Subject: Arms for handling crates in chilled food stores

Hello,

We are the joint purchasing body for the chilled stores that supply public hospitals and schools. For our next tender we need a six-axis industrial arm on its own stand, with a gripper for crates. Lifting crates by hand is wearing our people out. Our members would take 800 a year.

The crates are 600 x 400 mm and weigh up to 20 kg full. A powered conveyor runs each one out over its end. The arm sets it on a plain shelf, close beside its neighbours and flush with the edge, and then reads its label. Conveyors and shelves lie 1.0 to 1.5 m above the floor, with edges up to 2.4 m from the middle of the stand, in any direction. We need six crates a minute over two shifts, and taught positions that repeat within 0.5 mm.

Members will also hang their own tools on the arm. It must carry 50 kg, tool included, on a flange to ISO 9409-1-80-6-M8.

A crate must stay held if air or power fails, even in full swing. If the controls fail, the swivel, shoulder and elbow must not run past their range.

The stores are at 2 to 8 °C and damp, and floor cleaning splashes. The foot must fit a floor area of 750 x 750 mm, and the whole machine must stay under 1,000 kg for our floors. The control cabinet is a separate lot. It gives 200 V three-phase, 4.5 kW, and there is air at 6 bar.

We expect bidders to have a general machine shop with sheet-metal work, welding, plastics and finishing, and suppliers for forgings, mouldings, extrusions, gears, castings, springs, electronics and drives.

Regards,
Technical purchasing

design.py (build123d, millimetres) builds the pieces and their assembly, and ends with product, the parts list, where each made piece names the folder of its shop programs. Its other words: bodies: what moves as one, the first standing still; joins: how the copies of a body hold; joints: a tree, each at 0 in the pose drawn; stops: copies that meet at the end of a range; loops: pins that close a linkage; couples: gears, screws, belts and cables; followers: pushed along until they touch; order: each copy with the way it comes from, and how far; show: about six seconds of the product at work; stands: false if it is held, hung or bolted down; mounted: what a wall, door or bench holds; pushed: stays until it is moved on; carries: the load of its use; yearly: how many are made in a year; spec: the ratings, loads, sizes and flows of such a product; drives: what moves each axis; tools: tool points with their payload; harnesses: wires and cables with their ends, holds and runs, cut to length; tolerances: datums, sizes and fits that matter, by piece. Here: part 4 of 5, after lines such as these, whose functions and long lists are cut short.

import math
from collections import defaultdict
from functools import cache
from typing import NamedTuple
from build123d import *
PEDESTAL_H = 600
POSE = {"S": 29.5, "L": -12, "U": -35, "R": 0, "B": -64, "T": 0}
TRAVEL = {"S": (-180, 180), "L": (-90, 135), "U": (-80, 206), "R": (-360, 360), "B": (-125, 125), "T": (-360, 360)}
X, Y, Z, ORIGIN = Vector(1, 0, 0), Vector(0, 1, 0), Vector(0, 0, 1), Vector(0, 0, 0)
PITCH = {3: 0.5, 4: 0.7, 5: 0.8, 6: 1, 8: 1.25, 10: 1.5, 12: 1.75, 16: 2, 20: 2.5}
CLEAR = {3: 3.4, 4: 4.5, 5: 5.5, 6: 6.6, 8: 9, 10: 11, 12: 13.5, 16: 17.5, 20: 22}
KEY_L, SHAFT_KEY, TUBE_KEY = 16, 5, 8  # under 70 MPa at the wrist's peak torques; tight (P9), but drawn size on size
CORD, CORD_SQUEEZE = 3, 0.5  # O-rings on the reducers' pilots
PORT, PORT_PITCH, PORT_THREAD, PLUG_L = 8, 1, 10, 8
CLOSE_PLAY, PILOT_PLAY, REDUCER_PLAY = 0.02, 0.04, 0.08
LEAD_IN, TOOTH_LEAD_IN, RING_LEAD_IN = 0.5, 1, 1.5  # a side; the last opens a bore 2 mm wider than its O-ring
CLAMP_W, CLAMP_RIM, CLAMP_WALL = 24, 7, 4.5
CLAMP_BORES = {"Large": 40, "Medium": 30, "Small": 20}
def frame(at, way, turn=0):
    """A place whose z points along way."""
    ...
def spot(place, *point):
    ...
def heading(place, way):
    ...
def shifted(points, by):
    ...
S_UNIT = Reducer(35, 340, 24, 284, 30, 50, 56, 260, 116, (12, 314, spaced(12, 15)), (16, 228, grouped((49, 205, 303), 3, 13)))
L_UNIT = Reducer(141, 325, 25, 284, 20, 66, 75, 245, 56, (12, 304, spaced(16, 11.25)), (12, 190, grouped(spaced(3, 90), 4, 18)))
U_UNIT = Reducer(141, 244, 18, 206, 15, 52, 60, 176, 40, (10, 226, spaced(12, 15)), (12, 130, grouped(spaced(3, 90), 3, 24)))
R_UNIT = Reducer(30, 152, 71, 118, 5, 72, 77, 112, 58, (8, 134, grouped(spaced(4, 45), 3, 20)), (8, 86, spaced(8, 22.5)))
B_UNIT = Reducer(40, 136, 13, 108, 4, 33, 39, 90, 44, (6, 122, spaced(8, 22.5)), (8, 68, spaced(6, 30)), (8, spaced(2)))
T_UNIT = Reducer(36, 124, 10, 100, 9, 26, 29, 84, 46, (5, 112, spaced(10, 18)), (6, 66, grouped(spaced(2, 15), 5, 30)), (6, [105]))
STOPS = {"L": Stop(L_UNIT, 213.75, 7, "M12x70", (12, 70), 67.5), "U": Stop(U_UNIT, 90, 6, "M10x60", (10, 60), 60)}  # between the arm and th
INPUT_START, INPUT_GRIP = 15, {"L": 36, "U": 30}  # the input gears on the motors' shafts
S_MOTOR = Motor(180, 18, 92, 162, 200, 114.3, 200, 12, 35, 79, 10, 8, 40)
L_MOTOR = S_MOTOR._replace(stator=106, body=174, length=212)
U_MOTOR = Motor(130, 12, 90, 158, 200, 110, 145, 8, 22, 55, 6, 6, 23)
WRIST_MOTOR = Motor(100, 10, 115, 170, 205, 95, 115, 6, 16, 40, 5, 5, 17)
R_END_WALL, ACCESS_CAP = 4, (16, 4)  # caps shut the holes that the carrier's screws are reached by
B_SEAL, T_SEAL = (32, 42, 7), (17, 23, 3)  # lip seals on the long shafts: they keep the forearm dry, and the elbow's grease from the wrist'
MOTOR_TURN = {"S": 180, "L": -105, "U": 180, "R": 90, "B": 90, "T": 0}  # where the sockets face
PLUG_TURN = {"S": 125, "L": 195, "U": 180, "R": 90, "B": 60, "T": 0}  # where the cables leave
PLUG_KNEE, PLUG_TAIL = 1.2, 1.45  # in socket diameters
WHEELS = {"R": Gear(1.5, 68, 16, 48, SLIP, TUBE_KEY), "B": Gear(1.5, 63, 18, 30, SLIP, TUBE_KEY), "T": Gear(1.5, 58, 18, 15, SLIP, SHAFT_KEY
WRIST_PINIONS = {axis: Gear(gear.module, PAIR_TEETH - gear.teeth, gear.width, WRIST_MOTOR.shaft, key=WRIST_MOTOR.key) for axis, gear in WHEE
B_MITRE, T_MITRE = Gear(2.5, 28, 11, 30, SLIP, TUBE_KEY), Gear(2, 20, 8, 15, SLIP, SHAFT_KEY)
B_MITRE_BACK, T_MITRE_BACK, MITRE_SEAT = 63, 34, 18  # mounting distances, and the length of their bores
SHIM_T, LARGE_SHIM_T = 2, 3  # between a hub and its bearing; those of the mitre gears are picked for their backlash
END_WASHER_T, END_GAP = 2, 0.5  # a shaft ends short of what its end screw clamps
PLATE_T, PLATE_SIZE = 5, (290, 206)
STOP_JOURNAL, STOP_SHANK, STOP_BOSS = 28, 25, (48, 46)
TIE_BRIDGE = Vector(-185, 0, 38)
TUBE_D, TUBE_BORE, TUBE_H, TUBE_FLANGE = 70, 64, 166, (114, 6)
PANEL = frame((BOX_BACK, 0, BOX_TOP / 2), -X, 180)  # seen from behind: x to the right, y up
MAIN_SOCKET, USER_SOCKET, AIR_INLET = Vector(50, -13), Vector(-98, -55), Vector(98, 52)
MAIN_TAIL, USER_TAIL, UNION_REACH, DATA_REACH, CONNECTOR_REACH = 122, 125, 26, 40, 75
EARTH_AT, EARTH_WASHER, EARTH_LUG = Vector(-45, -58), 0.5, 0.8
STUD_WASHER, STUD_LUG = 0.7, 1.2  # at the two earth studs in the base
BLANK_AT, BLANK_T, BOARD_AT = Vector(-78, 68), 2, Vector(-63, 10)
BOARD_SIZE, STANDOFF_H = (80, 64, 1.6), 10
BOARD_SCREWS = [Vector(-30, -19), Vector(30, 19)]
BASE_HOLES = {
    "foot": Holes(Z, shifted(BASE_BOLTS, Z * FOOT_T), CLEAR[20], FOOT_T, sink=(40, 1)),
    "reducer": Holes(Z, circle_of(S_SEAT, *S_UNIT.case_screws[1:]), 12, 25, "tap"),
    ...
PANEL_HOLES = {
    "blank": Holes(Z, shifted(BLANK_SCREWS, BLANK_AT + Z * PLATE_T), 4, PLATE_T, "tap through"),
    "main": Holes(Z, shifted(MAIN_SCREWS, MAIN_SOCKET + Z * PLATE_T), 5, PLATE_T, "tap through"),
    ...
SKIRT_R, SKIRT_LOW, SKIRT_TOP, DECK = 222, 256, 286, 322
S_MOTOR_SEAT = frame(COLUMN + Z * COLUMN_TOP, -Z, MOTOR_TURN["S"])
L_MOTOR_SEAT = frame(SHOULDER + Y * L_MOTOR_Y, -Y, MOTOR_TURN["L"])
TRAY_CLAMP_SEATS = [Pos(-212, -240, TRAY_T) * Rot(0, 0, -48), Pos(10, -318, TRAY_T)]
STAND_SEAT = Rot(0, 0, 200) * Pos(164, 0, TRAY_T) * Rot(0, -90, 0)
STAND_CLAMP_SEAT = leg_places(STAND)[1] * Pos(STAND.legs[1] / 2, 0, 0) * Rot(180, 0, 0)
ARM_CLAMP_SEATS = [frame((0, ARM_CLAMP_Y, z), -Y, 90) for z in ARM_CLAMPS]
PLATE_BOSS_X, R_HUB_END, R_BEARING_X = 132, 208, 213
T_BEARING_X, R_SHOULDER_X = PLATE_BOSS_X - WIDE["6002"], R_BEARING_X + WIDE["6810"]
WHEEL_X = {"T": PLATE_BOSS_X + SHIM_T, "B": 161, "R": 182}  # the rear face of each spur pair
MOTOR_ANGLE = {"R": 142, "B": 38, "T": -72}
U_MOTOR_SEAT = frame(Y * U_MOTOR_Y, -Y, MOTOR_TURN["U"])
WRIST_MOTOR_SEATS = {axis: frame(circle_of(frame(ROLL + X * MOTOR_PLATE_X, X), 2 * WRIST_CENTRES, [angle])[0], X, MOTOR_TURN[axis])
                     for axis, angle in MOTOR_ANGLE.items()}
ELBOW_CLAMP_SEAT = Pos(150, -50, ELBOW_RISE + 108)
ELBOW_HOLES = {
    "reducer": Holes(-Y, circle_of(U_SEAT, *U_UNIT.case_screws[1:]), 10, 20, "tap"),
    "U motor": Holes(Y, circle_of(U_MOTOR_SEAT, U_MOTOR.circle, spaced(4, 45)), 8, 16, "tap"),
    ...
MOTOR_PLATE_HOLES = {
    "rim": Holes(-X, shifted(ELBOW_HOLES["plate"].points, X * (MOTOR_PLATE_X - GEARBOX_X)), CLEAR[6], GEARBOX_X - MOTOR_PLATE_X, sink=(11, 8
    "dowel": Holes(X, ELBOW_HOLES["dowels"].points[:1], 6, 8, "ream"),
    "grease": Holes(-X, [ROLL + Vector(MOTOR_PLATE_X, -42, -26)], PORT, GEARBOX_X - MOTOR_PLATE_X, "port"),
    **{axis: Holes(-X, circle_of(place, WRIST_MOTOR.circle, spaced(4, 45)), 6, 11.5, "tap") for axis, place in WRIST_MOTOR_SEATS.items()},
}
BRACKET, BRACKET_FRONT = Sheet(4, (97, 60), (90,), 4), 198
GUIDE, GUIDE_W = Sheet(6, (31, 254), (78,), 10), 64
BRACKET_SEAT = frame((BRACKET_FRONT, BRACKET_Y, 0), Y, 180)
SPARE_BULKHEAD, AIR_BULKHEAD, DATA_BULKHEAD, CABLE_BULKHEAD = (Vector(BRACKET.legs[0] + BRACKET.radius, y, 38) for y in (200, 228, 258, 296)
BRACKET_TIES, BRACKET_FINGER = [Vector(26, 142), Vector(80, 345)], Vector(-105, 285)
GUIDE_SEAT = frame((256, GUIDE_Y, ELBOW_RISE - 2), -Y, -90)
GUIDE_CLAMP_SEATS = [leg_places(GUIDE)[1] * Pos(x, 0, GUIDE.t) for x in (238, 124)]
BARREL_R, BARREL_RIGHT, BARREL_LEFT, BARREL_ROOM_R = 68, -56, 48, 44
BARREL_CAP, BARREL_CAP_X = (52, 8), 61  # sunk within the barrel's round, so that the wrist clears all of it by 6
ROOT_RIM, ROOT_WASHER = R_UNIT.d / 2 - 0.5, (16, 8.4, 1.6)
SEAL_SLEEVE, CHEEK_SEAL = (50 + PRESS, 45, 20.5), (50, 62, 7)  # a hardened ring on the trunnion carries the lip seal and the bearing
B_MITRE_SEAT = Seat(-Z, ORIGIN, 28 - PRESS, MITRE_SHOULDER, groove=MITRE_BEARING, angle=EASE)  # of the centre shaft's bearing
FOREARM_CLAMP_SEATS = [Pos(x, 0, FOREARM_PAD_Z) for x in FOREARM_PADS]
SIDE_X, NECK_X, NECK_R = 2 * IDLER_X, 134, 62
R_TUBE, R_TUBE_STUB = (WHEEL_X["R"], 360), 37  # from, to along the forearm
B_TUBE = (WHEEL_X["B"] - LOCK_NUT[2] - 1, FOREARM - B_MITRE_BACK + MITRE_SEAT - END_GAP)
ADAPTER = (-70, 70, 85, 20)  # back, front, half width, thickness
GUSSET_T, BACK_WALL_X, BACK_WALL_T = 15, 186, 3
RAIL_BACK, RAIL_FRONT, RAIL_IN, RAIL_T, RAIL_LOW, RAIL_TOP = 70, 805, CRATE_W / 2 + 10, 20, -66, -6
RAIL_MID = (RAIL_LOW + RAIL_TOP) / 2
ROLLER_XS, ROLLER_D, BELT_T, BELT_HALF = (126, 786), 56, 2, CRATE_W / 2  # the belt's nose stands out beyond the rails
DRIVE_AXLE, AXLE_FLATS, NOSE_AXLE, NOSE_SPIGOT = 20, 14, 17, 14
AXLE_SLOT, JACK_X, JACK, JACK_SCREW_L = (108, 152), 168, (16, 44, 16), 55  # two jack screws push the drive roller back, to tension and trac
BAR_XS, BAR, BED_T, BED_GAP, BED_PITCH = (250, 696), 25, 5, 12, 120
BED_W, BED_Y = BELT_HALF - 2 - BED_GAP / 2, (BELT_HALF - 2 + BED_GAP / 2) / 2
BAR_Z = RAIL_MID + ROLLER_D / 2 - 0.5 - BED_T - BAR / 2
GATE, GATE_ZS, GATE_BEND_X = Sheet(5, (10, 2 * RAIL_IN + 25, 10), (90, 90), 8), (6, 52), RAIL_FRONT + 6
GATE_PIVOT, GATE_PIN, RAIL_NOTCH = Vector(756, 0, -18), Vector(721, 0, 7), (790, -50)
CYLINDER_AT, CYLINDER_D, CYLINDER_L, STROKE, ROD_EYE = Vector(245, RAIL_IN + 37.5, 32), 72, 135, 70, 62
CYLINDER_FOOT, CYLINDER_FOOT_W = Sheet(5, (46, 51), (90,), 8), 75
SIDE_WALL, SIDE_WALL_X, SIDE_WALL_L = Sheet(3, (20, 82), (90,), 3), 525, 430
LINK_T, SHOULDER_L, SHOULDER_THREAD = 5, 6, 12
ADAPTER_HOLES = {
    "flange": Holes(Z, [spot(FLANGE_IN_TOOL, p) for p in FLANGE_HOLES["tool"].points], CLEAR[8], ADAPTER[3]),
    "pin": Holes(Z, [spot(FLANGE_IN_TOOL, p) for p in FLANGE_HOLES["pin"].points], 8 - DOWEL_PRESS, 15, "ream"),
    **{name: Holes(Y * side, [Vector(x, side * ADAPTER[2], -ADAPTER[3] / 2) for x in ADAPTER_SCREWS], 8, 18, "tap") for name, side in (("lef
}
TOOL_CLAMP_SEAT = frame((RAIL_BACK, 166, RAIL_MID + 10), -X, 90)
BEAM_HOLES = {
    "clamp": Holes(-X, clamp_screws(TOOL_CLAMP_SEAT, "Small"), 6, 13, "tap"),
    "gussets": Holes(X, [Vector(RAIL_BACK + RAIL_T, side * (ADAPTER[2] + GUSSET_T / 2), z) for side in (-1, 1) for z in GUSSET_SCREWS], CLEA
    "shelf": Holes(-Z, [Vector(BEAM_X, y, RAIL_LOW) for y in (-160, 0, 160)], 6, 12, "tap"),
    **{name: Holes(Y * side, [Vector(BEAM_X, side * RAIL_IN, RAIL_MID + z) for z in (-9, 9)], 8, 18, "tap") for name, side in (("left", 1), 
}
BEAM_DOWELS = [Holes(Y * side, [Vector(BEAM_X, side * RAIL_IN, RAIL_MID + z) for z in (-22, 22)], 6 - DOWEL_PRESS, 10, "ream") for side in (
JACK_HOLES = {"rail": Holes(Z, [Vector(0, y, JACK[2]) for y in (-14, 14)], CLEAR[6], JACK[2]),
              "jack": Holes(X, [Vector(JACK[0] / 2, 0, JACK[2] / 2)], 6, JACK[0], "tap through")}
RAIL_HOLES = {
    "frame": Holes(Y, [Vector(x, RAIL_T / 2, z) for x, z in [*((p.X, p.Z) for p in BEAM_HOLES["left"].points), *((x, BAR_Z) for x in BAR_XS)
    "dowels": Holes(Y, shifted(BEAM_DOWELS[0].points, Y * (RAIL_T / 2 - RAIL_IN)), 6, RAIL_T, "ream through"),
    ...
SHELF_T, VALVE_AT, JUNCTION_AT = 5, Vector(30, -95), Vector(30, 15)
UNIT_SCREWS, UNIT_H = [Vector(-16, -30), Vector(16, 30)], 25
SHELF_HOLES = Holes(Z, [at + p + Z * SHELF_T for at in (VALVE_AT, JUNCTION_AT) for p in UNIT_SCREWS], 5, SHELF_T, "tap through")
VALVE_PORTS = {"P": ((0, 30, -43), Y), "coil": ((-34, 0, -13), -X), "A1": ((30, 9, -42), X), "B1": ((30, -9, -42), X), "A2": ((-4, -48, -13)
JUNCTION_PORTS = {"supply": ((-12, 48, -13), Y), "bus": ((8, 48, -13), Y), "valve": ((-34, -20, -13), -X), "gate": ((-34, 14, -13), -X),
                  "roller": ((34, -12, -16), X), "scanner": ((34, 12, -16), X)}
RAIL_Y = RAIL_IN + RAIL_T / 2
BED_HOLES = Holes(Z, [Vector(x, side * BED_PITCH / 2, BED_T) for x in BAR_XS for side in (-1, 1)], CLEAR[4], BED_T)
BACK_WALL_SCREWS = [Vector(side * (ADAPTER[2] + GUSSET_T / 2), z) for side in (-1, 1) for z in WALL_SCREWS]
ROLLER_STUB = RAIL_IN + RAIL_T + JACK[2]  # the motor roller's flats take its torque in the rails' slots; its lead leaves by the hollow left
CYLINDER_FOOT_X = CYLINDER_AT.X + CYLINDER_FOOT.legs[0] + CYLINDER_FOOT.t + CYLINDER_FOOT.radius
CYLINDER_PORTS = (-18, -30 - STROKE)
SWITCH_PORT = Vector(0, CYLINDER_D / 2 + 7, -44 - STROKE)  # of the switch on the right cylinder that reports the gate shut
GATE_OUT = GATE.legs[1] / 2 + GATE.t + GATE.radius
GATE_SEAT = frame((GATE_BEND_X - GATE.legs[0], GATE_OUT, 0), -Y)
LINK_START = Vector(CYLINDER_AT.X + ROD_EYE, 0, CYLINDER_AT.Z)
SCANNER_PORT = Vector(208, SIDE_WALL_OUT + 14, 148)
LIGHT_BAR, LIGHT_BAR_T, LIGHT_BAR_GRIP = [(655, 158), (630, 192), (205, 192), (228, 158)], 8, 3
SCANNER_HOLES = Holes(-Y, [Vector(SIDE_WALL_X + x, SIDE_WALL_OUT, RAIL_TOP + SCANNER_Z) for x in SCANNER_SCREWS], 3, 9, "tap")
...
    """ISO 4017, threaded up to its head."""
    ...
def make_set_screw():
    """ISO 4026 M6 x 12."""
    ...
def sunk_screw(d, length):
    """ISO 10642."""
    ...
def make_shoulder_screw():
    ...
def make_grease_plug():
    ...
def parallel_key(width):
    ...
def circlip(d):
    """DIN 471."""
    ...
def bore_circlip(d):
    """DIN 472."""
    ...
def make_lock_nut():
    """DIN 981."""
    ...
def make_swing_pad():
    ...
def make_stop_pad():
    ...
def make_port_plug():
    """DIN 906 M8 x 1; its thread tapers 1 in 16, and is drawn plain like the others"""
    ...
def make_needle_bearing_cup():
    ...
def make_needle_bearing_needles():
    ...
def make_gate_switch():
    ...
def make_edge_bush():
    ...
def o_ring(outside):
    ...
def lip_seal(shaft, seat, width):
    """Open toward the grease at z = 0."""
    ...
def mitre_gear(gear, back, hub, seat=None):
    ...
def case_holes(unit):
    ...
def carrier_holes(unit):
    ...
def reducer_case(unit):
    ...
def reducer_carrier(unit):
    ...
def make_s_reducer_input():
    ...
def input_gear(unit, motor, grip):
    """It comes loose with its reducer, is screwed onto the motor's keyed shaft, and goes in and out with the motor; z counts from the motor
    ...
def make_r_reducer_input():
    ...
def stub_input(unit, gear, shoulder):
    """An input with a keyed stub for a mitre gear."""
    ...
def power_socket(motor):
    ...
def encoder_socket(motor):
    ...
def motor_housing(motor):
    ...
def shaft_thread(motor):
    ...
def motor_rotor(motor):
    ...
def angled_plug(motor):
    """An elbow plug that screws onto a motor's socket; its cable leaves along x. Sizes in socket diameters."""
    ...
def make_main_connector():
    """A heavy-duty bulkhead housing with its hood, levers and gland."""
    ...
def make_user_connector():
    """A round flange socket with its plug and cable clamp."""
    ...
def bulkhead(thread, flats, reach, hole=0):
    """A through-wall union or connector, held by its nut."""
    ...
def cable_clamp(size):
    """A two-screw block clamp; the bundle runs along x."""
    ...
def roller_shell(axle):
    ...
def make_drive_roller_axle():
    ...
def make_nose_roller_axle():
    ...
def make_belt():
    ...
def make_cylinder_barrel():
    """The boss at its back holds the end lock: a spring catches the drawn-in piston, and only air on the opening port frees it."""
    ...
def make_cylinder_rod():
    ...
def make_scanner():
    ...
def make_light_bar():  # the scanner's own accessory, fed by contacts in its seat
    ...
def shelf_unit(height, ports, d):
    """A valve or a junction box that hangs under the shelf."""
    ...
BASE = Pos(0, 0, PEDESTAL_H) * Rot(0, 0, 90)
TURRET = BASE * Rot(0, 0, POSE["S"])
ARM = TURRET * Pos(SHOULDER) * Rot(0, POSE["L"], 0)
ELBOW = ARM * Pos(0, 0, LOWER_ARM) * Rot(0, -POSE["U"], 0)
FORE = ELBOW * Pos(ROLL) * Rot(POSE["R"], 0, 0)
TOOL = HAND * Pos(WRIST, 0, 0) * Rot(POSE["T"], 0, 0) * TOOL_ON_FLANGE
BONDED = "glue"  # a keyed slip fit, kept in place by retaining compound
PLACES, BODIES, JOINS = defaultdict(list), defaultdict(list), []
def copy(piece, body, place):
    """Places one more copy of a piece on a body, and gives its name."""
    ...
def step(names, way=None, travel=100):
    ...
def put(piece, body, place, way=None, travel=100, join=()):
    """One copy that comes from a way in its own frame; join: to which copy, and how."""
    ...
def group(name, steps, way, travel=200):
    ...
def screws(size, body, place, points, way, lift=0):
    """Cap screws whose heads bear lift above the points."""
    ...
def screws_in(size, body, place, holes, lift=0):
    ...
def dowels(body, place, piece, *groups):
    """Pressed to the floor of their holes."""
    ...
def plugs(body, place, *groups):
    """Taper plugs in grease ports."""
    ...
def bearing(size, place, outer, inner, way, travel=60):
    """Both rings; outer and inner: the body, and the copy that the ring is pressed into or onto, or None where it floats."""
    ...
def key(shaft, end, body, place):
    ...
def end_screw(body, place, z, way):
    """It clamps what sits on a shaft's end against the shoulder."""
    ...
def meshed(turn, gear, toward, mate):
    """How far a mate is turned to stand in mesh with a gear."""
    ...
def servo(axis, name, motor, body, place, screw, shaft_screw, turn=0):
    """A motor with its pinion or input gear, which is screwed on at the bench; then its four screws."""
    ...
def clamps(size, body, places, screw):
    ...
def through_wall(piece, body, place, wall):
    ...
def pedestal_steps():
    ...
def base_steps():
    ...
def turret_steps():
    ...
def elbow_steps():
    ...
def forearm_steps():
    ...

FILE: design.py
def wrist_drive_steps():
    bracket, guide = ELBOW * BRACKET_SEAT, ELBOW * GUIDE_SEAT
    steps = [
        put("R wheel", "R input", SHAFTS * Pos(0, 0, WHEEL_X["R"]), -Z, 120, ("R tube-1", BONDED)),
        bearing("6806", SHAFTS * Pos(0, 0, R_TUBE[0]), ("R input", None), ("B shaft", "B tube-1"), -Z, 120),
        put("Large shim", "B shaft", SHAFTS * Pos(0, 0, R_TUBE[0] - LARGE_SHIM_T), -Z),
        key("B tube-1", 0, "B shaft", SHAFTS),
        put("B wheel", "B wheel", SHAFTS * Pos(0, 0, WHEEL_X["B"]), -Z),
        put("Lock nut", "B shaft", SHAFTS * frame(Z * WHEEL_X["B"], -Z), Z),
        put("T shaft seal", "B shaft", SHAFTS * Pos(0, 0, B_TUBE[0] + END_GAP), -Z, join=("B tube-1", "press")),
        key("T shaft-1", 0, "T shaft", SHAFTS),
        put("T wheel", "T wheel", SHAFTS * Pos(0, 0, WHEEL_X["T"]), -Z),
        put("Shim", "T shaft", SHAFTS * Pos(0, 0, PLATE_BOSS_X), -Z),
        bearing("6002", SHAFTS * Pos(0, 0, T_BEARING_X), ("elbow", None), ("T shaft", "T shaft-1"), -Z),
        *end_screw("T shaft", SHAFTS, T_BEARING_X, -Z),
        *dowels("elbow", ELBOW, "Elbow housing-1", ELBOW_HOLES["dowels"]),
        put("Motor plate", "elbow", ELBOW, [heading(ELBOW, -X) * 50, heading(ELBOW, Z) * 300]),
        screws_in("M6x20", "elbow", ELBOW, MOTOR_PLATE_HOLES["rim"]),
        *plugs("elbow", ELBOW, MOTOR_PLATE_HOLES["grease"], ELBOW_HOLES["U grease"]),
    ]
    for axis, shaft_screw in (("R", "M5x60"), ("B", "M5x40"), ("T", "M5x20")):
        turn = meshed(0, WHEELS[axis], MOTOR_ANGLE[axis], WRIST_PINIONS[axis]) - MOTOR_TURN[axis]
        steps += servo(axis, "Wrist", WRIST_MOTOR, "elbow", ELBOW * WRIST_MOTOR_SEATS[axis], "M6x20", shaft_screw, turn)
    return [
        *steps,
        put("Cable guide", "elbow", guide, Z, 10),
        screws_in("M8x16", "elbow", ELBOW, ELBOW_HOLES["guide"], GUIDE.t),
        *group("bracket", [
            put("Elbow bracket", "elbow", bracket),
            *through_wall("Air union", "elbow", bracket * frame(AIR_BULKHEAD, -X), BRACKET.t),
            *through_wall("Air union", "elbow", bracket * frame(SPARE_BULKHEAD, -X), BRACKET.t),
            *through_wall("Data connector", "elbow", bracket * frame(DATA_BULKHEAD, -X), BRACKET.t),
            *through_wall("Tool connector", "elbow", bracket * frame(CABLE_BULKHEAD, -X), BRACKET.t)], heading(ELBOW, Y)),
        screws_in("M8x16", "elbow", ELBOW, ELBOW_HOLES["bracket"], BRACKET.t),
    ]


def arm_harness_steps():
    """The harness is threaded up through the swivel and laid; then its clamps are closed over it and its plugs screwed on."""
    tray = TURRET * Pos(0, 0, DECK)
    motors = [("L", "Large", L_MOTOR, "turret", TURRET * L_MOTOR_SEAT), ("S", "Large", S_MOTOR, "turret", TURRET * S_MOTOR_SEAT),
              ("U", "Medium", U_MOTOR, "elbow", ELBOW * U_MOTOR_SEAT), *((axis, "Small", WRIST_MOTOR, "elbow", ELBOW * seat) for axis, seat in WRIST_MOTOR_SEATS.items())]
    return [
        *clamps("Large", "turret", [tray * STAND_SEAT * STAND_CLAMP_SEAT], "M6x55"),
        *clamps("Medium", "turret", [tray * seat for seat in TRAY_CLAMP_SEATS], "M6x45"),
        *clamps("Medium", "lower arm", [ARM * seat for seat in ARM_CLAMP_SEATS], "M6x50"),
        *clamps("Medium", "elbow", [ELBOW * GUIDE_SEAT * seat for seat in GUIDE_CLAMP_SEATS], "M6x45"),
        *clamps("Medium", "elbow", [ELBOW * ELBOW_CLAMP_SEAT], "M6x50"),
        *[put(size + " plug", body, place * power_socket(motor) * Rot(0, 0, PLUG_TURN[axis]), Z, 15) for axis, size, motor, body, place in motors],
    ]


def dress_steps():
    return [*clamps("Small", "forearm", [FORE * seat for seat in FOREARM_CLAMP_SEATS], "M6x40"), *clamps("Small", "tool", [TOOL * TOOL_CLAMP_SEAT], "M6x40")]


def panel_steps():
    panel = BASE * PANEL
    outside, posts = panel * Pos(0, 0, PLATE_T), shifted(BOARD_SCREWS, BOARD_AT)
    steps = [
        put("Connector plate", "base", panel),
        put("Blanking plate", "base", outside * Pos(BLANK_AT), Z),
        screws_in("M4x6", "base", panel, PANEL_HOLES["blank"], BLANK_T),
        put("Earth washer", "base", panel * frame(EARTH_AT, -Z), Z, 10),
        screws_in("M4x6", "base", panel, PANEL_HOLES["earth"], EARTH_WASHER + EARTH_LUG),
        put("Main connector", "base", outside * Pos(MAIN_SOCKET), Z),
        screws_in("M5x10", "base", panel, PANEL_HOLES["main"], 5),
        put("User connector", "base", outside * Pos(USER_SOCKET), Z),
        screws_in("M3x6", "base", panel, PANEL_HOLES["user"], 3),
        *through_wall("Air union", "base", outside * Pos(AIR_INLET) * Rot(0, 0, 30), PLATE_T),
        step([copy("Standoff", "base", panel * frame(p, -Z)) for p in posts], heading(panel, -Z)),
        screws_in("M3x8", "base", panel, PANEL_HOLES["board"]),
        put("Battery board", "base", panel * frame(BOARD_AT - Z * STANDOFF_H, -Z), Z),
        screws("M3x6", "base", panel, posts, -Z, STANDOFF_H + BOARD_SIZE[2]),
    ]
    return [*group("panel", steps, heading(panel, Z)), screws_in("M6x12", "base", BASE, BASE_HOLES["panel"], PLATE_T)]


def rail_steps(side):
    rail = TOOL * Pos(0, side * RAIL_Y, 0)
    points = [Vector(p.X, side * p.Y, p.Z) for p in RAIL_HOLES["frame"].points]
    set_screw = rail * frame(RAIL_HOLES["set screw"].points[0] - X * (PILOT_PLAY / 2), X)
    return [put("Rail", "tool", rail, Y * side), screws("M8x35", "tool", rail, points, Y * side), put("Axle set screw", "tool", set_screw, Z, 20)]


def jack_steps(side):
    block, mouth = TOOL * frame((JACK_X, side * (RAIL_IN + RAIL_T), RAIL_MID), Y * side), JACK_HOLES["jack"].points[0]
    stands_out = ROLLER_XS[0] + DRIVE_AXLE / 2 + JACK_SCREW_L - JACK_X - mouth.X
    jack = [put("Jack screw", "tool", block * frame(mouth + X * stands_out, X)), put("Nut M6", "tool", block * frame(mouth, X), -Z, 50)]
    return [put("Jack block", "tool", block, Z), screws_in("M6x30", "tool", block, JACK_HOLES["rail"]), *group(f"jack {side}", jack, heading(TOOL, X), 45)]


def gate_drive_steps(side, name):
    out, rail = Y * side, TOOL * Pos(0, side * RAIL_Y, 0)
    cylinder = TOOL * frame((CYLINDER_AT.X, side * CYLINDER_AT.Y, CYLINDER_AT.Z), X, 90 - 90 * side)
    link = TOOL * Plane(LINK_START + out * (GATE_OUT + 0.5), x_dir=GATE_PIN - LINK_START, z_dir=out).location
    return [
        put("Shoulder screw", "tool", TOOL * frame(GATE_PIVOT + out * (RAIL_IN + RAIL_T), out), Z, 30),
        put("Cylinder foot", "tool", TOOL * Pos(CYLINDER_FOOT_X, side * CYLINDER_AT.Y, RAIL_TOP) * Rot(0, 0, 180), Z),
        screws_in("M6x16", "tool", rail, RAIL_HOLES["foot"], CYLINDER_FOOT.t),
        step([copy("Cylinder barrel", "tool", cylinder * Rot(0, 0, 90 * side)), copy("Cylinder rod", name + " rod", cylinder)], heading(TOOL, -X)),
        put("Cylinder nut", "tool", cylinder * Pos(0, 0, CYLINDER_FOOT.t), Z),
        put("Gate link", name + " link", link, [heading(TOOL, Z) * 100]),
        put("Shoulder screw", "gate", TOOL * frame(GATE_PIN + out * GATE_OUT, out), Z, 30),
        put("Nut M8", "gate", TOOL * frame(GATE_PIN + out * (GATE_OUT - GATE.t), -out), Z, 10),
        put("Shoulder screw", name + " rod", TOOL * frame(LINK_START + out * (GATE_OUT + SHOULDER_L), -out), Z, 30),
        put("Side wall", "tool", TOOL * Pos(SIDE_WALL_X, side * (RAIL_IN + RAIL_T), RAIL_TOP) * Rot(0, 0, -90 * side), X, 60),
        screws_in("M5x10", "tool", rail, RAIL_HOLES["wall"], SIDE_WALL.t),
    ]

def tool_steps():
    shelf, wall = TOOL * Pos(0, 0, RAIL_LOW - SHELF_T), TOOL * frame(X * BACK_WALL_X, X)
    beds = [TOOL * Pos(0, side * BED_Y, BAR_Z + BAR / 2) for side in (1, -1)]
    rollers = [(name, TOOL * frame((x, 0, RAIL_MID), Y)) for name, x in zip(("Drive", "Nose"), ROLLER_XS)]
    carrier = [
        put("Adapter", "tool", TOOL),
        *dowels("tool", TOOL, "Adapter-1", ADAPTER_HOLES["pin"]),
        put("Gusset", "tool", TOOL * frame(Y * (ADAPTER[2] + GUSSET_T), -Y), -Z),
        put("Gusset", "tool", TOOL * frame(-Y * ADAPTER[2], -Y), Z),
        *[screws_in("M8x30", "tool", TOOL, ADAPTER_HOLES[name], GUSSET_T) for name in ("left", "right")],
        put("Cross beam", "tool", TOOL, -Z),
        screws_in("M8x25", "tool", TOOL, BEAM_HOLES["gussets"]),
        *dowels("tool", TOOL, "Cross beam-1", *BEAM_DOWELS),
        *[put("Cross bar", "tool", TOOL * Pos(x, 0, BAR_Z), -Z) for x in BAR_XS],
        *[step([copy(name + " roller axle", "tool", place), copy(name + " roller", name.lower() + " roller", place)], heading(TOOL, -Z)) for name, place in rollers],
        *rail_steps(1),
        *[put("Slider bed", "tool", bed, -Y, 460) for bed in beds],
        step([copy("Bed screw", "tool", bed * Pos(p)) for bed in beds for p in BED_HOLES.points], heading(TOOL, Z), 20),
        put("Belt", "tool", TOOL, -Y, 460),  # it has 25 mm of slack until the jack screws are in
        *rail_steps(-1),
        *jack_steps(1),
        *jack_steps(-1),
        put("Back wall", "tool", wall, Z),
        screws("M6x12", "tool", wall, BACK_WALL_SCREWS, Z, BACK_WALL_T),
        put("Gate", "gate", TOOL * GATE_SEAT, X),
        *gate_drive_steps(1, "left"),
        *gate_drive_steps(-1, "right"),
        put("Gate switch", "tool", PLACES["Cylinder barrel"][1], -Z, 70, ("Cylinder barrel-2", "clamp")),
        put("Scanner", "tool", TOOL, Y),
        step([copy("Scanner screw", "tool", TOOL * frame(p - Y * SIDE_WALL.t, -Y)) for p in SCANNER_HOLES.points], heading(TOOL, -Y), 15),
        put("Light bar", "tool", TOOL, Y),
        screws_in("M5x10", "tool", TOOL, LIGHT_BAR_HOLES, LIGHT_BAR_GRIP),
    ]
    return [
        put("Centring ring", "tool", TOOL, -Z),
        *group("carrier", carrier, heading(TOOL, -Z)),
        screws("M8x30", "tool", TOOL, ADAPTER_HOLES["flange"].points, -Z, ADAPTER[3]),
        put("Valve shelf", "tool", shelf, -Z),
        screws_in("M6x12", "tool", TOOL, BEAM_HOLES["shelf"], SHELF_T),
        put("Valve", "tool", shelf * Pos(VALVE_AT), -Z),
        put("Junction box", "tool", shelf * Pos(JUNCTION_AT), -Z),
        screws("M5x30", "tool", shelf, SHELF_HOLES.points, -Z, SHELF_T + UNIT_H),
    ]


SHAFTS = FORE * frame(ORIGIN, X)
ORDER = [*pedestal_steps(), *base_steps(), *turret_steps(), *elbow_steps(), *forearm_steps(), *wrist_drive_steps(),
         *arm_harness_steps(), *panel_steps(), *tool_steps(), *dress_steps()]


# ================================================================ wiring
# The controller stands in a cabinet of its own, with the servo drivers, the brake outputs and the stop circuit.
# Supply rails, all from there but the last:
#   200 V three-phase, 4.6 to 36 A, from one driver for each motor   main connector, the motor's power wires
#   24 V, 1 A, from one output for each brake                        main connector, two wires to the power plug
#   5 V, 0.15 A, and an RS-485 pair for each encoder                 main connector, the encoder cable
#   24 V, 2.5 A and 5 A peak, for belt, valve and scanner            user connector, tool cable, junction box
#   24 V, 0.5 A, for their logic and the gate's switch; fieldbus     likewise, and the data cable
# Belt and scanner talk IO-Link with the box. The arm carries a crate at speed only while the gate's switch and the valve's pressure switch are on.
#   3.6 V, 0.2 mA, that keeps the encoders' counts                   battery board, two wires to each encoder
# The windings reach the axes' top speeds on 180 to 190 V. Their wires lie loose in the sleeves, so that they bear the swivel's twist.
MOTORS = {  # copy, motor, wire section, amps, plug
    "S": ("S motor-1", S_MOTOR, 6, 23, "Large plug-2"),
    "L": ("L motor-1", L_MOTOR, 16, 36, "Large plug-1"),
    "U": ("U motor-1", U_MOTOR, 4, 15, "Medium plug-1"),
    **{axis: (f"Wrist motor-{k}", WRIST_MOTOR, 0.75, 4.6, f"Small plug-{k}") for k, axis in enumerate("RBT", 1)},
}
TOOL_CORES = [["24V logic", "1", "1", "brown", 0.5], ["0V", "2", "2", "white", 2.5], ["0V logic", "3", "3", "blue", 0.5], ["24V", "4", "4", "black", 2.5]]  # M12, L code
CORE_COLOURS = {1: "brown", 2: "white", 3: "blue", 4: "black", 5: "grey"}
DATA_CORES = [["TX+", "1", "1", "yellow", 0.1], ["RX+", "2", "2", "white", 0.1], ["TX-", "3", "3", "orange", 0.1], ["RX-", "4", "4", "blue", 0.1]]


def place_of(name):
    piece, _, count = name.rpartition("-")
    return PLACES[piece][int(count) - 1]


def end(on, by, at, out, **more):
    """A harness's end, given in the frame of its copy."""
    return {"on": on, "by": by, "at": spot(place_of(on), at), "out": heading(place_of(on), out), **more}


def drawn_end(plug, on, by, at, out, **more):
    return {**end(plug, by, at, out, **more), "on": on, "drawn": plug}


def grip(clamp):
    return {"by": clamp, "at": spot(place_of(clamp), 0, 0, CLAMP_BORES[clamp.split()[0]] / 2 + CLAMP_WALL), "along": heading(place_of(clamp), X), "after": clamp}


def fork(link, at, along, **more):
    return {"at": spot(link, at), "along": heading(link, Vector(along).normalized()), **more}


def via(link, *points):
    return [spot(link, point) for point in points]


def covered(cover, *run):
    return {"via": list(run), "cover": cover}


def hose(start, finish, d, colour):
    return {"kind": f"{colour} PU hose {d}x{0.67 * d:.0f}", "d": d, "from": start, "to": finish}


def tool_lines(start, finish, hose_colour, data_pin=0):
    """Tool cable, data cable and air hose between two sets of three ends."""
    return [{"kind": "4x0.75 robot cable", "d": 7, "from": start[0], "to": finish[0], "cores": TOOL_CORES},
            {"kind": "4x0.25 screened robot cable", "d": 6, "from": start[1], "to": finish[1],
             "cores": [[net, str(int(pin) + data_pin), *rest] for net, pin, *rest in DATA_CORES]},
            hose(start[2], finish[2], 10, hose_colour)]


def arm_harness():
    ends = {
        "main": drawn_end("Main connector-1", "Connector plate-1", "heavy-duty 72", -Z * 12, -Z, amps=70, mm2=16),
        "user": drawn_end("User connector-1", "Connector plate-1", "M23 8", -Z * 12, -Z),
        "air in": end("Air union-3", "fitting", -Z * UNION_REACH, -Z),
        "battery": {"board": "Battery board-1", "ref": "J1"},
        "earth": end("Screw M6x12-1", "ring M6", -Z * STUD_LUG, Y, row=heading(BASE, -X)),
        "tool": drawn_end("Tool connector-1", "Elbow bracket-1", "M23 8", -Z * CONNECTOR_REACH, -Z),
        "data": drawn_end("Data connector-1", "Elbow bracket-1", "M12 4", -Z * DATA_REACH, -Z),
        "air out": end("Air union-1", "fitting", -Z * UNION_REACH, -Z),
    }
    cables = tool_lines(("user", "user", "air in"), ("tool", "data", "air out"), "black", 4)
    wires = [["PE", "main.72", "earth.1", "16 mm2 green-yellow flex"]]  # from the connector's frame
    for k, (axis, (name, motor, section, amps, plug)) in enumerate(MOTORS.items()):
        power, encoder = axis + " power", axis + " encoder"
        ends[power] = drawn_end(plug, name, f"M{motor.socket} 6", Vector(PLUG_TAIL, 0, PLUG_KNEE) * motor.socket, X, keyed="axis label", after=plug)
        if plug.startswith("Large"):  # too wide for the swivel's tube: the crimped contacts are threaded first, and then snap into the shell
            ends[power]["fitted_in_place"] = True
        ends[encoder] = end(name, "M12 8", encoder_socket(motor).position, X, keyed="axis label")
        phases = [("U", "red", amps), ("V", "white", amps), ("W", "blue", amps), ("PE", "green-yellow", 0)]
        signals = [("5V", "red", 0.15), ("0V", "black", 0.15), ("data+", "blue", 0.02), ("data-", "white", 0.02)]
        wires += [[f"{axis} {net}", f"main.{4 * k + pin}", f"{power}.{pin}", f"{section} mm2 {colour} PTFE flex 600 V", load] for pin, (net, colour, load) in enumerate(phases, 1)]
        wires += [[f"{axis} brake{sign}", f"main.{24 + 2 * k + pin}", f"{power}.{4 + pin}", f"0.5 mm2 {colour} PTFE flex 600 V", 1]
                  for pin, sign, colour in ((1, "+", "brown"), (2, "-", "black"))]
        cables.append({"kind": "4x0.25 screened robot cable", "d": 5, "from": "main", "to": encoder,
                       "cores": [[f"{axis} {net}", str(36 + 4 * k + pin), str(pin), colour, load] for pin, (net, colour, load) in enumerate(signals, 1)]})
        wires += [["BAT", f"battery.{2 * k + 1}", encoder + ".5", "AWG26 red flex", 0.001], ["GND", f"battery.{2 * k + 2}", encoder + ".6", "AWG26 black flex", 0.001]]
    holds = {
        "base": fork(BASE, TIE_BRIDGE + Z * 16, X, tie="Base-1"),
        "stand": grip("Large clamp-1"),
        "column": fork(TURRET, (-90, 208, 368), X),
        **{name: grip(f"Medium clamp-{k}") for k, name in enumerate(("tray", "shoulder", "arm low", "arm high", "guide end", "guide", "elbow"), 1)},
        "motors": fork(ELBOW, (90, -40, 350), (-1, 0.3, 0.3)),
    }
    runs = [
        # These loops let the connector plate swing open about its right edge, to change the cells.
        covered("ties", "main", 207, "base"), ["user", 300, "base"], ["air in", 232, "base"], covered("ties", "battery", 280, "base"), ["earth", 280, "base"],
        # A loop in the drum takes up the swivel's turns.
        covered("grey sleeve", "base", 1000, *via(BASE, (-105, 25, 50), (-30, 105, 40), (80, 80, 35), (105, -15, 35), (50, -75, 55), (5, -30, 110), (0, 0, 200)),
                *via(TURRET, (0, 0, 330), (-35, -13, 420)), "stand"),
        covered("sleeve", "stand", 370, *via(TURRET, (-215, -92, 450), (-275, -55, 440), (-260, 15, 455)), "S power"),
        covered("sleeve", "stand", 425, *via(TURRET, (-205, -88, 455), (-225, -55, 505), (-200, 20, 595), (-180, 90, 650)), "S encoder"),
        covered("sleeve", "stand", 510, *via(TURRET, (-205, -82, 440), (-255, -40, 420), (-240, 60, 390), (-191, 170, 373)), "column"),
        covered("sleeve", "column", 152, "L power"),
        covered("sleeve", "column", 285, *via(TURRET, (20, 232, 362), (95, 250, 385)), "L encoder"),
        covered("grey sleeve", "stand", 305, *via(TURRET, (-225, -100, 425), (-250, -170, 365)), "tray", 250, "shoulder",
                740, *via(TURRET, (170, -345, 400), (235, -345, 540), (150, -330, 700)), "arm low", 292, "arm high",
                810, *via(ARM, (-60, -330, 730), (-20, -420, 830), (130, -480, 850)), "guide end", 114, "guide",
                345, *via(ELBOW, (262, -135, 225), (245, -95, 315)), "elbow", 63, "motors"),
        covered("sleeve", "motors", 112, "R power"), covered("sleeve", "motors", 145, "B power"),
        covered("sleeve", "motors", 235, *via(ELBOW, (-40, -45, 400)), "R encoder"),
        covered("sleeve", "motors", 255, *via(ELBOW, (-40, 25, 400)), "B encoder"),
        covered("sleeve", "motors", 410, *via(ELBOW, (-5, 60, 390), (-39, 122, 310)), "T power"),
        covered("sleeve", "motors", 490, *via(ELBOW, (-50, 80, 385), (-87, 135, 250)), "T encoder"),
        covered("sleeve", "motors", 560, *via(ELBOW, (-70, 5, 370), (-130, 60, 260)), "U power"),
        covered("sleeve", "motors", 610, *via(ELBOW, (-70, 15, 375), (-125, 95, 250), (-115, 150, 80)), "U encoder"),
        ["motors", 390, *via(ELBOW, (-10, 30, 410), (-55, 120, 350)), "tool"],
        ["motors", 515, *via(ELBOW, (-30, 30, 420), (-80, 130, 330), (-20, 156, 250)), "data"],
        ["motors", 595, *via(ELBOW, (-40, 30, 430), (-100, 135, 320), (-20, 156, 220)), "air out"],
    ]
    return {"name": "Arm", "after": "@bracket", "ends": ends, "holds": holds, "runs": runs, "cables": cables, "wires": wires}


def dress_harness():
    """The tool's lines, outside along the forearm; the data cable's spare length lies in a loop over the motors."""
    return {
        "name": "Dress",
        "after": "Junction box-1",
        "ends": {
            "tool": drawn_end("Tool connector-1", "Elbow bracket-1", "M23 8", Z * CONNECTOR_REACH, Z),
            "data": drawn_end("Data connector-1", "Elbow bracket-1", "M12 4", Z * DATA_REACH, Z),
            "air": end("Air union-1", "fitting", Z * UNION_REACH, Z),
            "supply": end("Junction box-1", "M12 power 4", *JUNCTION_PORTS["supply"], keyed="L code"),
            "bus": end("Junction box-1", "M12 4", *JUNCTION_PORTS["bus"], keyed="D code"),
            "valve": end("Valve-1", "fitting", *VALVE_PORTS["P"]),
        },
        "holds": {
            "low tie": fork(ELBOW * BRACKET_SEAT, BRACKET_TIES[0] + Z * 16, (1, -0.3, 0.05), tie="Elbow bracket-1"),
            "high tie": fork(ELBOW * BRACKET_SEAT, BRACKET_TIES[1] + Z * 16, (1, 0.25, 0), tie="Elbow bracket-1"),
            "wrap": fork(ELBOW * BRACKET_SEAT, BRACKET_FINGER + Z * 16, X, tie="Elbow bracket-1"),
            **{name: grip(f"Small clamp-{k}") for k, name in enumerate(("forearm", "wrist", "carrier"), 1)},
        },
        "runs": [
            ["tool", 140, "wrap"], ["air", 215, "wrap"],
            ["data", 630, *via(ELBOW, (235, 175, 300), (240, 180, 410), (285, 185, 400), (270, 175, 245), (225, 140, 165)), "low tie"],
            covered("dark grey conduit 17", "low tie", 755, *via(ELBOW, (80, 152, 105), (10, 170, 88), (-72, 175, 150), (-118, 165, 250), (-70, 140, 370), (20, 133, 385)),
                    "high tie", 215, "wrap"),
            covered("grey spiral", "wrap", 735, *via(ELBOW, (450, 95, 270)), "forearm"),
            # The loop at the wrist is long enough to wind round its neck for a whole turn of the flange either way.
            covered("grey sleeve", "forearm", 210, "wrist", 900, *via(FORE, (985, 30, 125), (1060, 170, 120)), *via(TOOL, (50, 260, 210), (58, 190, 90)), "carrier"),
            ["carrier", 115, "supply"], ["carrier", 105, "bus"], ["carrier", 315, *via(TOOL, (35, 120, -120)), "valve"],
        ],
        "cables": tool_lines(("tool", "data", "air"), ("supply", "bus", "valve"), "orange"),
    }


def line(name, start, finish, cable, length, *points):
    """One cable or hose between two ends."""
    return {"name": name, "ends": {"a": start, "b": finish}, "runs": [["a", length, *points, "b"]], "cables": [cable]}


def io_link(amps):
    """The pins of a class B port, IEC 61131-9."""
    return {1: ("24V logic", 0.1), 2: ("24V", amps), 3: ("0V logic", 0.1), 4: ("IO-Link", 0.05), 5: ("0V", amps)}


def tool_lead(port, finish, pins, length, *points, plug="M8 4", section=0.34, d=5):
    cores = [[net, str(pin), str(pin), CORE_COLOURS[pin], amps] for pin, (net, amps) in pins.items()]
    return line(port.title() + " lead", end("Junction box-1", plug, *JUNCTION_PORTS[port], keyed="port label"), finish,
                {"kind": f"{len(cores)}x{section} robot cable", "d": d, "from": "a", "to": "b", "cores": cores}, length, *via(TOOL, *points))


def air_tube(port, cylinder, z, length, *points):
    return line("Tube " + port, end("Valve-1", "fitting", *VALVE_PORTS[port]), end(cylinder, "fitting", (CYLINDER_D / 2 + 14, 0, z), X),
                hose("a", "b", 6, "green"), length, *via(TOOL, *points))


def feeder(name, start, cable, y, length):
    """From the base down to the floor, on its way to the cabinet."""
    floor = {"by": "open", "at": spot(BASE, -820, y, cable["d"] / 2 + 1 - PEDESTAL_H), "out": heading(BASE, X)}
    return line(name, start, floor, cable, length, *via(BASE, (-600, y, -60), (-650, y, -450)))


HARNESSES = [
    arm_harness(),
    dress_harness(),
    {"name": "Earth strap", "after": "@bracket", "runs": [["base", 300, "plate"]], "wires": [["PE", "base.1", "plate.1", "4 mm2 green-yellow flex"]],
     "ends": {"base": end("Screw M6x12-2", "ring M6", -Z * STUD_LUG, Y, row=heading(BASE, -X)), "plate": end("Screw M4x6-5", "ring M4", -Z * EARTH_LUG, X, row=heading(BASE, X))}},
    tool_lead("valve", end("Valve-1", "M8 4", *VALVE_PORTS["coil"]), {1: ("24V", 0.05), 2: ("air on", 0.01), 3: ("0V", 0.2), 4: ("open gate", 0.15)}, 185, (-85, -35, -120)),
    tool_lead("gate", end("Gate switch-1", "M8 4", SWITCH_PORT, -Z), {1: ("24V logic", 0.02), 3: ("0V logic", 0.02), 4: ("gate shut", 0.01)}, 550,
              (-100, -20, -75), (-95, -160, -85), (-10, -285, -45), section=0.25, d=4),
    tool_lead("roller", end("Drive roller axle-1", "lead", Z * ROLLER_STUB, Z), io_link(1.7), 385, (140, 120, -100), (126, 275, -95), plug="M12 5", section=0.5, d=6),
    tool_lead("scanner", end("Scanner-1", "M12 5", SCANNER_PORT, -X), io_link(0.45), 552, (120, 120, -90), (90, 245, -80), (85, 235, 60), (130, 221, 140), plug="M12 5"),
    air_tube("A1", "Cylinder barrel-1", CYLINDER_PORTS[0], 732, (120, 60, -125), (110, 250, -90), (92, 260, 40), (130, 250, 108), (200, 248, 112)),
    air_tube("B1", "Cylinder barrel-1", CYLINDER_PORTS[1], 692, (135, 60, -125), (120, 260, -95), (98, 270, 40), (115, 255, 110)),
    air_tube("A2", "Cylinder barrel-2", CYLINDER_PORTS[0], 465, (30, -245, -50), (60, -255, 60), (130, -250, 125), (200, -248, 125)),
    air_tube("B2", "Cylinder barrel-2", CYLINDER_PORTS[1], 355, (45, -240, -50), (75, -248, 50), (115, -248, 110)),
    feeder("Controller cable", end("Main connector-1", "mould", (0, 8, MAIN_TAIL), Z), {"kind": "hybrid robot cable", "d": 26, "from": "a", "to": "b"}, -60, 880),
    feeder("User cable", end("User connector-1", "mould", Z * USER_TAIL, Z), {"kind": "hybrid robot cable", "d": 10, "from": "a", "to": "b"}, 95, 840),
    feeder("Air supply", end("Air union-3", "fitting", Z * UNION_REACH, Z), hose("a", "b", 10, "orange"), -100, 1010),
]


def placed(name, piece):
    return [place * piece for place in PLACES[name]]


if __name__ == "__main__":
    assembly = Compound(children=[
        *placed("Pedestal foot", make_pedestal_foot()),  # Pedestal foot
        *placed("Pedestal end", make_pedestal_end()),  # Pedestal end
        *placed("Pedestal side", make_pedestal_side()),  # Pedestal side
        *placed("Pedestal top", make_pedestal_top()),  # Pedestal top
        *placed("Base", make_base()),  # Base
        *placed("Washer M20", ring(37, 21, 3)),  # Washer M20
        *placed("Swing stop", make_swing_stop()),  # Swing stop
        *placed("Swing pad", make_swing_pad()),  # Swing pad
        *placed("L stop block", make_l_stop_block()),  # L stop block
        *placed("U stop block", make_u_stop_block()),  # U stop block
        *placed("L stop dowel", ring(STOPS["L"].dowel[0], 0, STOPS["L"].dowel[1], TOOTH_LEAD_IN)),  # L stop dowel
        *placed("U stop dowel", ring(STOPS["U"].dowel[0], 0, STOPS["U"].dowel[1], TOOTH_LEAD_IN)),  # U stop dowel
        *placed("Stop pad", make_stop_pad()),  # Stop pad
        *placed("Stop pivot", make_stop_pivot()),  # Stop pivot
        *placed("Port plug", make_port_plug()),  # Port plug
        *placed("O-ring 70", o_ring(TUBE_D + 2 * CORD)),  # O-ring 70
        *placed("Cable tube", make_cable_tube()),  # Cable tube
        *placed("S reducer case", reducer_case(S_UNIT)),  # S reducer case
        *placed("S reducer carrier", reducer_carrier(S_UNIT)),  # S reducer carrier
        *placed("S reducer input", make_s_reducer_input()),  # S reducer input
        *placed("O-ring 284", o_ring(S_UNIT.body + 2 * CORD_SQUEEZE)),  # O-ring 284
        *placed("Centre gear", make_centre_gear()),  # Centre gear
        *placed("Turret", make_turret()),  # Turret
        *placed("Tube seal", lip_seal(TUBE_D, 90, 10)),  # Tube seal
        *placed("Skirt block", make_skirt_block()),  # Skirt block
        *placed("Zero plate", make_zero_plate()),  # Zero plate
        *placed("Grease plug", make_grease_plug()),  # Grease plug
        *placed("Cable tray", make_cable_tray()),  # Cable tray
        *placed("Cable guard", make_cable_guard()),  # Cable guard
        *placed("Clamp stand", make_clamp_stand()),  # Clamp stand
        *placed("Large clamp", cable_clamp("Large")),  # Large clamp
        *placed("Medium clamp", cable_clamp("Medium")),  # Medium clamp
        *placed("L reducer case", reducer_case(L_UNIT)),  # L reducer case
        *placed("L reducer carrier", reducer_carrier(L_UNIT)),  # L reducer carrier
        *placed("L reducer input", input_gear(L_UNIT, L_MOTOR, INPUT_GRIP["L"])),  # L reducer input
        *placed("L motor", motor_housing(L_MOTOR)),  # L motor
        *placed("L motor rotor", motor_rotor(L_MOTOR)),  # L motor rotor
        *placed("Large plug", angled_plug(S_MOTOR)),  # Large plug
        *placed("S motor", motor_housing(S_MOTOR)),  # S motor
        *placed("S motor rotor", motor_rotor(S_MOTOR)),  # S motor rotor
        *placed("S pinion", make_s_pinion()),  # S pinion
        *placed("Bearing 6010 outer", bearing_ring("6010", outer=True)),  # Bearing 6010 outer
        *placed("Bearing 6010 inner", bearing_ring("6010", outer=False)),  # Bearing 6010 inner
        *placed("Circlip 50", circlip(50)),  # Circlip 50
        *placed("Lower arm", make_lower_arm()),  # Lower arm
        *placed("Elbow housing", make_elbow_housing()),  # Elbow housing
        *placed("U reducer case", reducer_case(U_UNIT)),  # U reducer case
        *placed("U reducer carrier", reducer_carrier(U_UNIT)),  # U reducer carrier
        *placed("U reducer input", input_gear(U_UNIT, U_MOTOR, INPUT_GRIP["U"])),  # U reducer input
        *placed("O-ring 206", o_ring(U_UNIT.body + 2 * CORD_SQUEEZE)),  # O-ring 206
        *placed("U motor", motor_housing(U_MOTOR)),  # U motor
        *placed("U motor rotor", motor_rotor(U_MOTOR)),  # U motor rotor
        *placed("Medium plug", angled_plug(U_MOTOR)),  # Medium plug
        *placed("R tube", make_r_tube()),  # R tube
        *placed("Bearing 6810 outer", bearing_ring("6810", outer=True)),  # Bearing 6810 outer
        *placed("Bearing 6810 inner", bearing_ring("6810", outer=False)),  # Bearing 6810 inner
        *placed("Key", parallel_key(SHAFT_KEY)),  # Key
        *placed("Tube key", parallel_key(TUBE_KEY)),  # Tube key
        *placed("R reducer case", reducer_case(R_UNIT)),  # R reducer case
        *placed("R reducer carrier", reducer_carrier(R_UNIT)),  # R reducer carrier
        *placed("R reducer input", make_r_reducer_input()),  # R reducer input
        *placed("Access cap", ring(ACCESS_CAP[0] + 0.08, 0, ACCESS_CAP[1])),  # Access cap
        *placed("B tube seal", lip_seal(*B_SEAL)),  # B tube seal
        *placed("T shaft seal", lip_seal(*T_SEAL)),  # T shaft seal
        *placed("Root washer", ring(*ROOT_WASHER, 0.1)),  # Root washer
        *placed("Needle cup", make_needle_bearing_cup()),  # Needle cup
        *placed("Needle cage", make_needle_bearing_needles()),  # Needle cage
        *placed("Forearm", make_forearm()),  # Forearm
        *placed("B tube", make_b_tube()),  # B tube
        *placed("Bearing 6906 outer", bearing_ring("6906", outer=True)),  # Bearing 6906 outer
        *placed("Bearing 6906 inner", bearing_ring("6906", outer=False)),  # Bearing 6906 inner
        *placed("Large mitre gear", mitre_gear(B_MITRE, B_MITRE_BACK, 42, B_MITRE_SEAT)),  # Large mitre gear
        *placed("T shaft", make_t_shaft()),  # T shaft
        *placed("Bearing 6902 outer", bearing_ring("6902", outer=True)),  # Bearing 6902 outer
        *placed("Bearing 6902 inner", bearing_ring("6902", outer=False)),  # Bearing 6902 inner
        *placed("Shim", ring(19, 15.1, SHIM_T, 0.1)),  # Shim
        *placed("Large shim", ring(35, 30.1, LARGE_SHIM_T, 0.1)),  # Large shim
        *placed("Small mitre gear", mitre_gear(T_MITRE, T_MITRE_BACK, 25)),  # Small mitre gear
        *placed("Side shaft", make_side_shaft()),  # Side shaft
        *placed("Bore circlip", bore_circlip(28)),  # Bore circlip
        *placed("Bore circlip 32", bore_circlip(32)),  # Bore circlip 32
        *placed("Bore circlip 47", bore_circlip(47)),  # Bore circlip 47
        *placed("Bore circlip 65", bore_circlip(65)),  # Bore circlip 65
        *placed("Sealing cap", ring(BARREL_CAP[0] + 0.08, 0, BARREL_CAP[1])),  # Sealing cap
        *placed("B reducer case", reducer_case(B_UNIT)),  # B reducer case
        *placed("B reducer carrier", reducer_carrier(B_UNIT)),  # B reducer carrier
        *placed("B reducer input", stub_input(B_UNIT, B_MITRE, B_MITRE_BACK + BARREL_RIGHT)),  # B reducer input
        *placed("Wrist body", make_wrist_body()),  # Wrist body
        *placed("Round cheek", make_round_cheek()),  # Round cheek
        *placed("Seal sleeve", ring(*SEAL_SLEEVE, LEAD_IN)),  # Seal sleeve
        *placed("Cheek seal", lip_seal(*CHEEK_SEAL)),  # Cheek seal
        *placed("End washer", ring(20, CLEAR[5], END_WASHER_T, 0.1)),  # End washer
        *placed("Cheek gear", make_cheek_gear()),  # Cheek gear
        *placed("Idler pin", make_idler_pin()),  # Idler pin
        *placed("Idler gear", make_idler_gear()),  # Idler gear
        *placed("Gear cover", make_gear_cover()),  # Gear cover
        *placed("T reducer case", reducer_case(T_UNIT)),  # T reducer case
        *placed("T reducer carrier", reducer_carrier(T_UNIT)),  # T reducer carrier
        *placed("T reducer input", stub_input(T_UNIT, T_MITRE, SIDE_X + T_MITRE_BACK - NECK_X)),  # T reducer input
        *placed("Tool flange", make_tool_flange()),  # Tool flange
        *placed("Small clamp", cable_clamp("Small")),  # Small clamp
        *placed("R wheel", make_r_wheel()),  # R wheel
        *placed("Bearing 6806 outer", bearing_ring("6806", outer=True)),  # Bearing 6806 outer
        *placed("Bearing 6806 inner", bearing_ring("6806", outer=False)),  # Bearing 6806 inner
        *placed("Circlip 25", circlip(STOP_SHANK)),  # Circlip 25
        *placed("Lock nut", make_lock_nut()),  # Lock nut
        *placed("B wheel", make_b_wheel()),  # B wheel
        *placed("T wheel", make_t_wheel()),  # T wheel
        *placed("Dowel", ring(6, 0, 20)),  # Dowel
        *placed("Dowel 8", ring(8, 0, 24)),  # Dowel 8
        *placed("Dowel 12", ring(12, 0, 40)),  # Dowel 12
        *placed("Motor plate", make_motor_plate()),  # Motor plate
        *placed("Bearing 6002 outer", bearing_ring("6002", outer=True)),  # Bearing 6002 outer
        *placed("Bearing 6002 inner", bearing_ring("6002", outer=False)),  # Bearing 6002 inner
        *placed("Wrist motor", motor_housing(WRIST_MOTOR)),  # Wrist motor
        *placed("Wrist motor rotor", motor_rotor(WRIST_MOTOR)),  # Wrist motor rotor
        *placed("R pinion", make_r_pinion()),  # R pinion
        *placed("Small plug", angled_plug(WRIST_MOTOR)),  # Small plug
        *placed("B pinion", make_b_pinion()),  # B pinion
        *placed("T pinion", make_t_pinion()),  # T pinion
        *placed("Cable guide", make_cable_guide()),  # Cable guide
        *placed("Elbow bracket", make_elbow_bracket()),  # Elbow bracket
        *placed("Air union", bulkhead(16, 19, UNION_REACH, 7)),  # Air union
        *placed("Air union nut", nut(19, 16, 5)),  # Air union nut
        *placed("Data connector", bulkhead(16, 19, DATA_REACH)),  # Data connector
        *placed("Data connector nut", nut(19, 16, 5)),  # Data connector nut
        *placed("Tool connector", bulkhead(25, 34, CONNECTOR_REACH)),  # Tool connector
        *placed("Tool connector nut", nut(34, 25, 8)),  # Tool connector nut
        *placed("Connector plate", make_connector_plate()),  # Connector plate
        *placed("Blanking plate", make_blanking_plate()),  # Blanking plate
        *placed("Earth washer", ring(8, 4.3, EARTH_WASHER, 0.1)),  # Earth washer
        *placed("Stud washer", ring(11, 6.4, STUD_WASHER, 0.1)),  # Stud washer
        *placed("Edge bush", make_edge_bush()),  # Edge bush
        *placed("Main connector", make_main_connector()),  # Main connector
        *placed("User connector", make_user_connector()),  # User connector
        *placed("Standoff", nut(5.5, 3, STANDOFF_H)),  # Standoff

        *placed("Battery board", make_battery_board()),  # Battery board
        *placed("Adapter", make_adapter()),  # Adapter
        *placed("Gusset", make_gusset()),  # Gusset
        *placed("Cross beam", make_cross_beam()),  # Cross beam
        *placed("Cross bar", make_cross_bar()),  # Cross bar
        *placed("Drive roller axle", make_drive_roller_axle()),  # Drive roller axle
        *placed("Drive roller", roller_shell(DRIVE_AXLE)),  # Drive roller
        *placed("Nose roller axle", make_nose_roller_axle()),  # Nose roller axle
        *placed("Nose roller", roller_shell(NOSE_AXLE)),  # Nose roller
        *placed("Rail", make_rail()),  # Rail
        *placed("Nut M8", nut(13, 8, 6.8)),  # Nut M8
        *placed("Slider bed", make_slider_bed()),  # Slider bed
        *placed("Bed screw", sunk_screw(4, 12)),  # Bed screw
        *placed("Scanner screw", sunk_screw(3, 10)),  # Scanner screw
        *placed("Jack block", make_jack_block()),  # Jack block
        *placed("Jack screw", make_jack_screw()),  # Jack screw
        *placed("Nut M6", nut(10, 6, 5.2)),  # Nut M6
        *placed("Belt", make_belt()),  # Belt
        *placed("Back wall", make_back_wall()),  # Back wall
        *placed("Gate", make_gate()),  # Gate
        *placed("Shoulder screw", make_shoulder_screw()),  # Shoulder screw
        *placed("Cylinder foot", make_cylinder_foot()),  # Cylinder foot
        *placed("Cylinder barrel", make_cylinder_barrel()),  # Cylinder barrel
        *placed("Cylinder rod", make_cylinder_rod()),  # Cylinder rod
        *placed("Cylinder nut", nut(32, 24, 9)),  # Cylinder nut
        *placed("Gate switch", make_gate_switch()),  # Gate switch
        *placed("Axle set screw", make_set_screw()),  # Axle set screw
        *placed("Gate link", make_gate_link()),  # Gate link
        *placed("Side wall", make_side_wall()),  # Side wall
        *placed("Scanner", make_scanner()),  # Scanner
        *placed("Light bar", make_light_bar()),  # Light bar
        *placed("Centring ring", make_centring_ring()),  # Centring ring
        *placed("Valve shelf", make_valve_shelf()),  # Valve shelf
        *placed("Valve", shelf_unit(52, VALVE_PORTS, 14)),  # Valve
        *placed("Junction box", shelf_unit(32, JUNCTION_PORTS, 12)),  # Junction box
        *placed("Screw M3x6", cap_screw(3, 6)),  # Screw M3x6
        *placed("Screw M3x8", cap_screw(3, 8)),  # Screw M3x8
        *placed("Screw M4x6", cap_screw(4, 6)),  # Screw M4x6
        *placed("Screw M4x8", cap_screw(4, 8)),  # Screw M4x8
        *placed("Screw M5x10", cap_screw(5, 10)),  # Screw M5x10
        *placed("Screw M5x16", cap_screw(5, 16)),  # Screw M5x16
        *placed("Screw M5x20", cap_screw(5, 20)),  # Screw M5x20
        *placed("Screw M5x30", cap_screw(5, 30)),  # Screw M5x30
        *placed("Screw M5x40", cap_screw(5, 40)),  # Screw M5x40
        *placed("Screw M5x60", cap_screw(5, 60)),  # Screw M5x60
        *placed("Screw M6x12", cap_screw(6, 12)),  # Screw M6x12
        *placed("Screw M6x16", cap_screw(6, 16)),  # Screw M6x16
        *placed("Screw M6x20", cap_screw(6, 20)),  # Screw M6x20
        *placed("Screw M6x25", cap_screw(6, 25)),  # Screw M6x25
        *placed("Screw M6x30", cap_screw(6, 30)),  # Screw M6x30
        *placed("Screw M6x40", cap_screw(6, 40)),  # Screw M6x40
        *placed("Screw M6x45", cap_screw(6, 45)),  # Screw M6x45
        *placed("Screw M6x50", cap_screw(6, 50)),  # Screw M6x50
        *placed("Screw M6x55", cap_screw(6, 55)),  # Screw M6x55
        *placed("Screw M8x16", cap_screw(8, 16)),  # Screw M8x16
        *placed("Screw M8x25", cap_screw(8, 25)),  # Screw M8x25
        *placed("Screw M8x30", cap_screw(8, 30)),  # Screw M8x30
        *placed("Screw M8x35", cap_screw(8, 35)),  # Screw M8x35
        *placed("Screw M8x50", cap_screw(8, 50)),  # Screw M8x50
        *placed("Screw M8x80", cap_screw(8, 80)),  # Screw M8x80
        *placed("Screw M8x110", cap_screw(8, 110)),  # Screw M8x110
        *placed("Screw M10x25", cap_screw(10, 25)),  # Screw M10x25
        *placed("Screw M10x35", cap_screw(10, 35)),  # Screw M10x35
        *placed("Screw M10x60", cap_screw(10, 60)),  # Screw M10x60
        *placed("Screw M12x35", cap_screw(12, 35)),  # Screw M12x35
        *placed("Screw M12x45", cap_screw(12, 45)),  # Screw M12x45
        *placed("Screw M12x70", cap_screw(12, 70)),  # Screw M12x70
        *placed("Screw M16x90", cap_screw(16, 90)),  # Screw M16x90
        *placed("Screw M20x55", cap_screw(20, 55)),  # Screw M20x55
    ])


# ================================================================ the product
def made(material, finish, *names):
    return {name: {"folder": name.lower().replace(" ", "_"), "material": material, "finish": finish} for name in names}


def bought(name, material, finish, grams, *threads):
    entry = {"bought": name, "material": material, "finish": finish, "grams": grams}
    return {**entry, "threads": list(threads)} if threads else entry


def clip_entry(kind, d, sizes, grams):
    groove, width, t, _ = sizes[d]
    return {**bought(f"{kind} {d} x {t}, groove {groove} x {width}", "spring steel", "blackened spring steel", grams), "flexible": True}


def thread(male, d, pitch, start, end):
    return {"male": male, "d": d, "pitch": pitch, "from": Z * start, "to": Z * end}


def tapped(*groups):
    return [{"male": False, "d": holes.d, "pitch": pitch, "from": p, "to": p - holes.way * depth}
            for holes in groups if holes.kind in ("tap", "tap through", "port") for p in holes.points
            for pitch, depth in [(PORT_PITCH, PORT_THREAD) if holes.kind == "port" else (PITCH[holes.d], holes.depth)]]


def reducer_parts(axis, unit, torque, grams, *input_holes, ports=()):
    name = f"cycloidal reducer {unit.d}, {unit.ratio} to 1, {torque} N m, with output bearings and lip seals"
    return {f"{axis} reducer case": bought(name, "alloy steel", ORANGE, grams[0], *tapped(case_holes(unit), *ports)),
            f"{axis} reducer carrier": bought(name, "alloy steel", "bright steel", grams[1], *tapped(carrier_holes(unit))),
            f"{axis} reducer input": bought(name, "alloy steel", "bright steel", grams[2], *tapped(*input_holes))}


def motor_parts(label, motor, rating, kilograms):
    name = f"AC servo motor 200 V {rating}, flange {motor.square}, with 24 V brake, absolute encoder and shaft seal"
    return {f"{label} motor": bought(name, "aluminium and steel", BLACK, 750 * kilograms, socket_thread(motor)),
            f"{label} motor rotor": bought(name, "steel", "bright steel", 250 * kilograms, *tapped(shaft_thread(motor)))}


def socket_thread(motor):
    mouth = power_socket(motor)
    return {"male": True, "d": motor.socket, "pitch": 1.5 if motor.socket > 23 else 1, "from": mouth.position, "to": spot(mouth, 0, 0, -10)}


def hinge(name, on, moves, place, axis=Z, **more):
    return {"name": name, "type": "hinge", "on": on, "moves": moves, "at": place.position, "axis": heading(place, axis), **more}


def main_axis(name, on, moves, place, axis):
    return hinge(name, on, moves, place, axis, range=[end - POSE[name] for end in TRAVEL[name]], after={other: 0 for other in POSE if other != name})


def spindle(body, on, place, axis=Z):
    return hinge(body, on, body, place, axis)


def couple(follows, drive, ratio, *between, **more):
    return {"follows": follows, "drive": drive, "ratio": ratio, "between": list(between), **more}
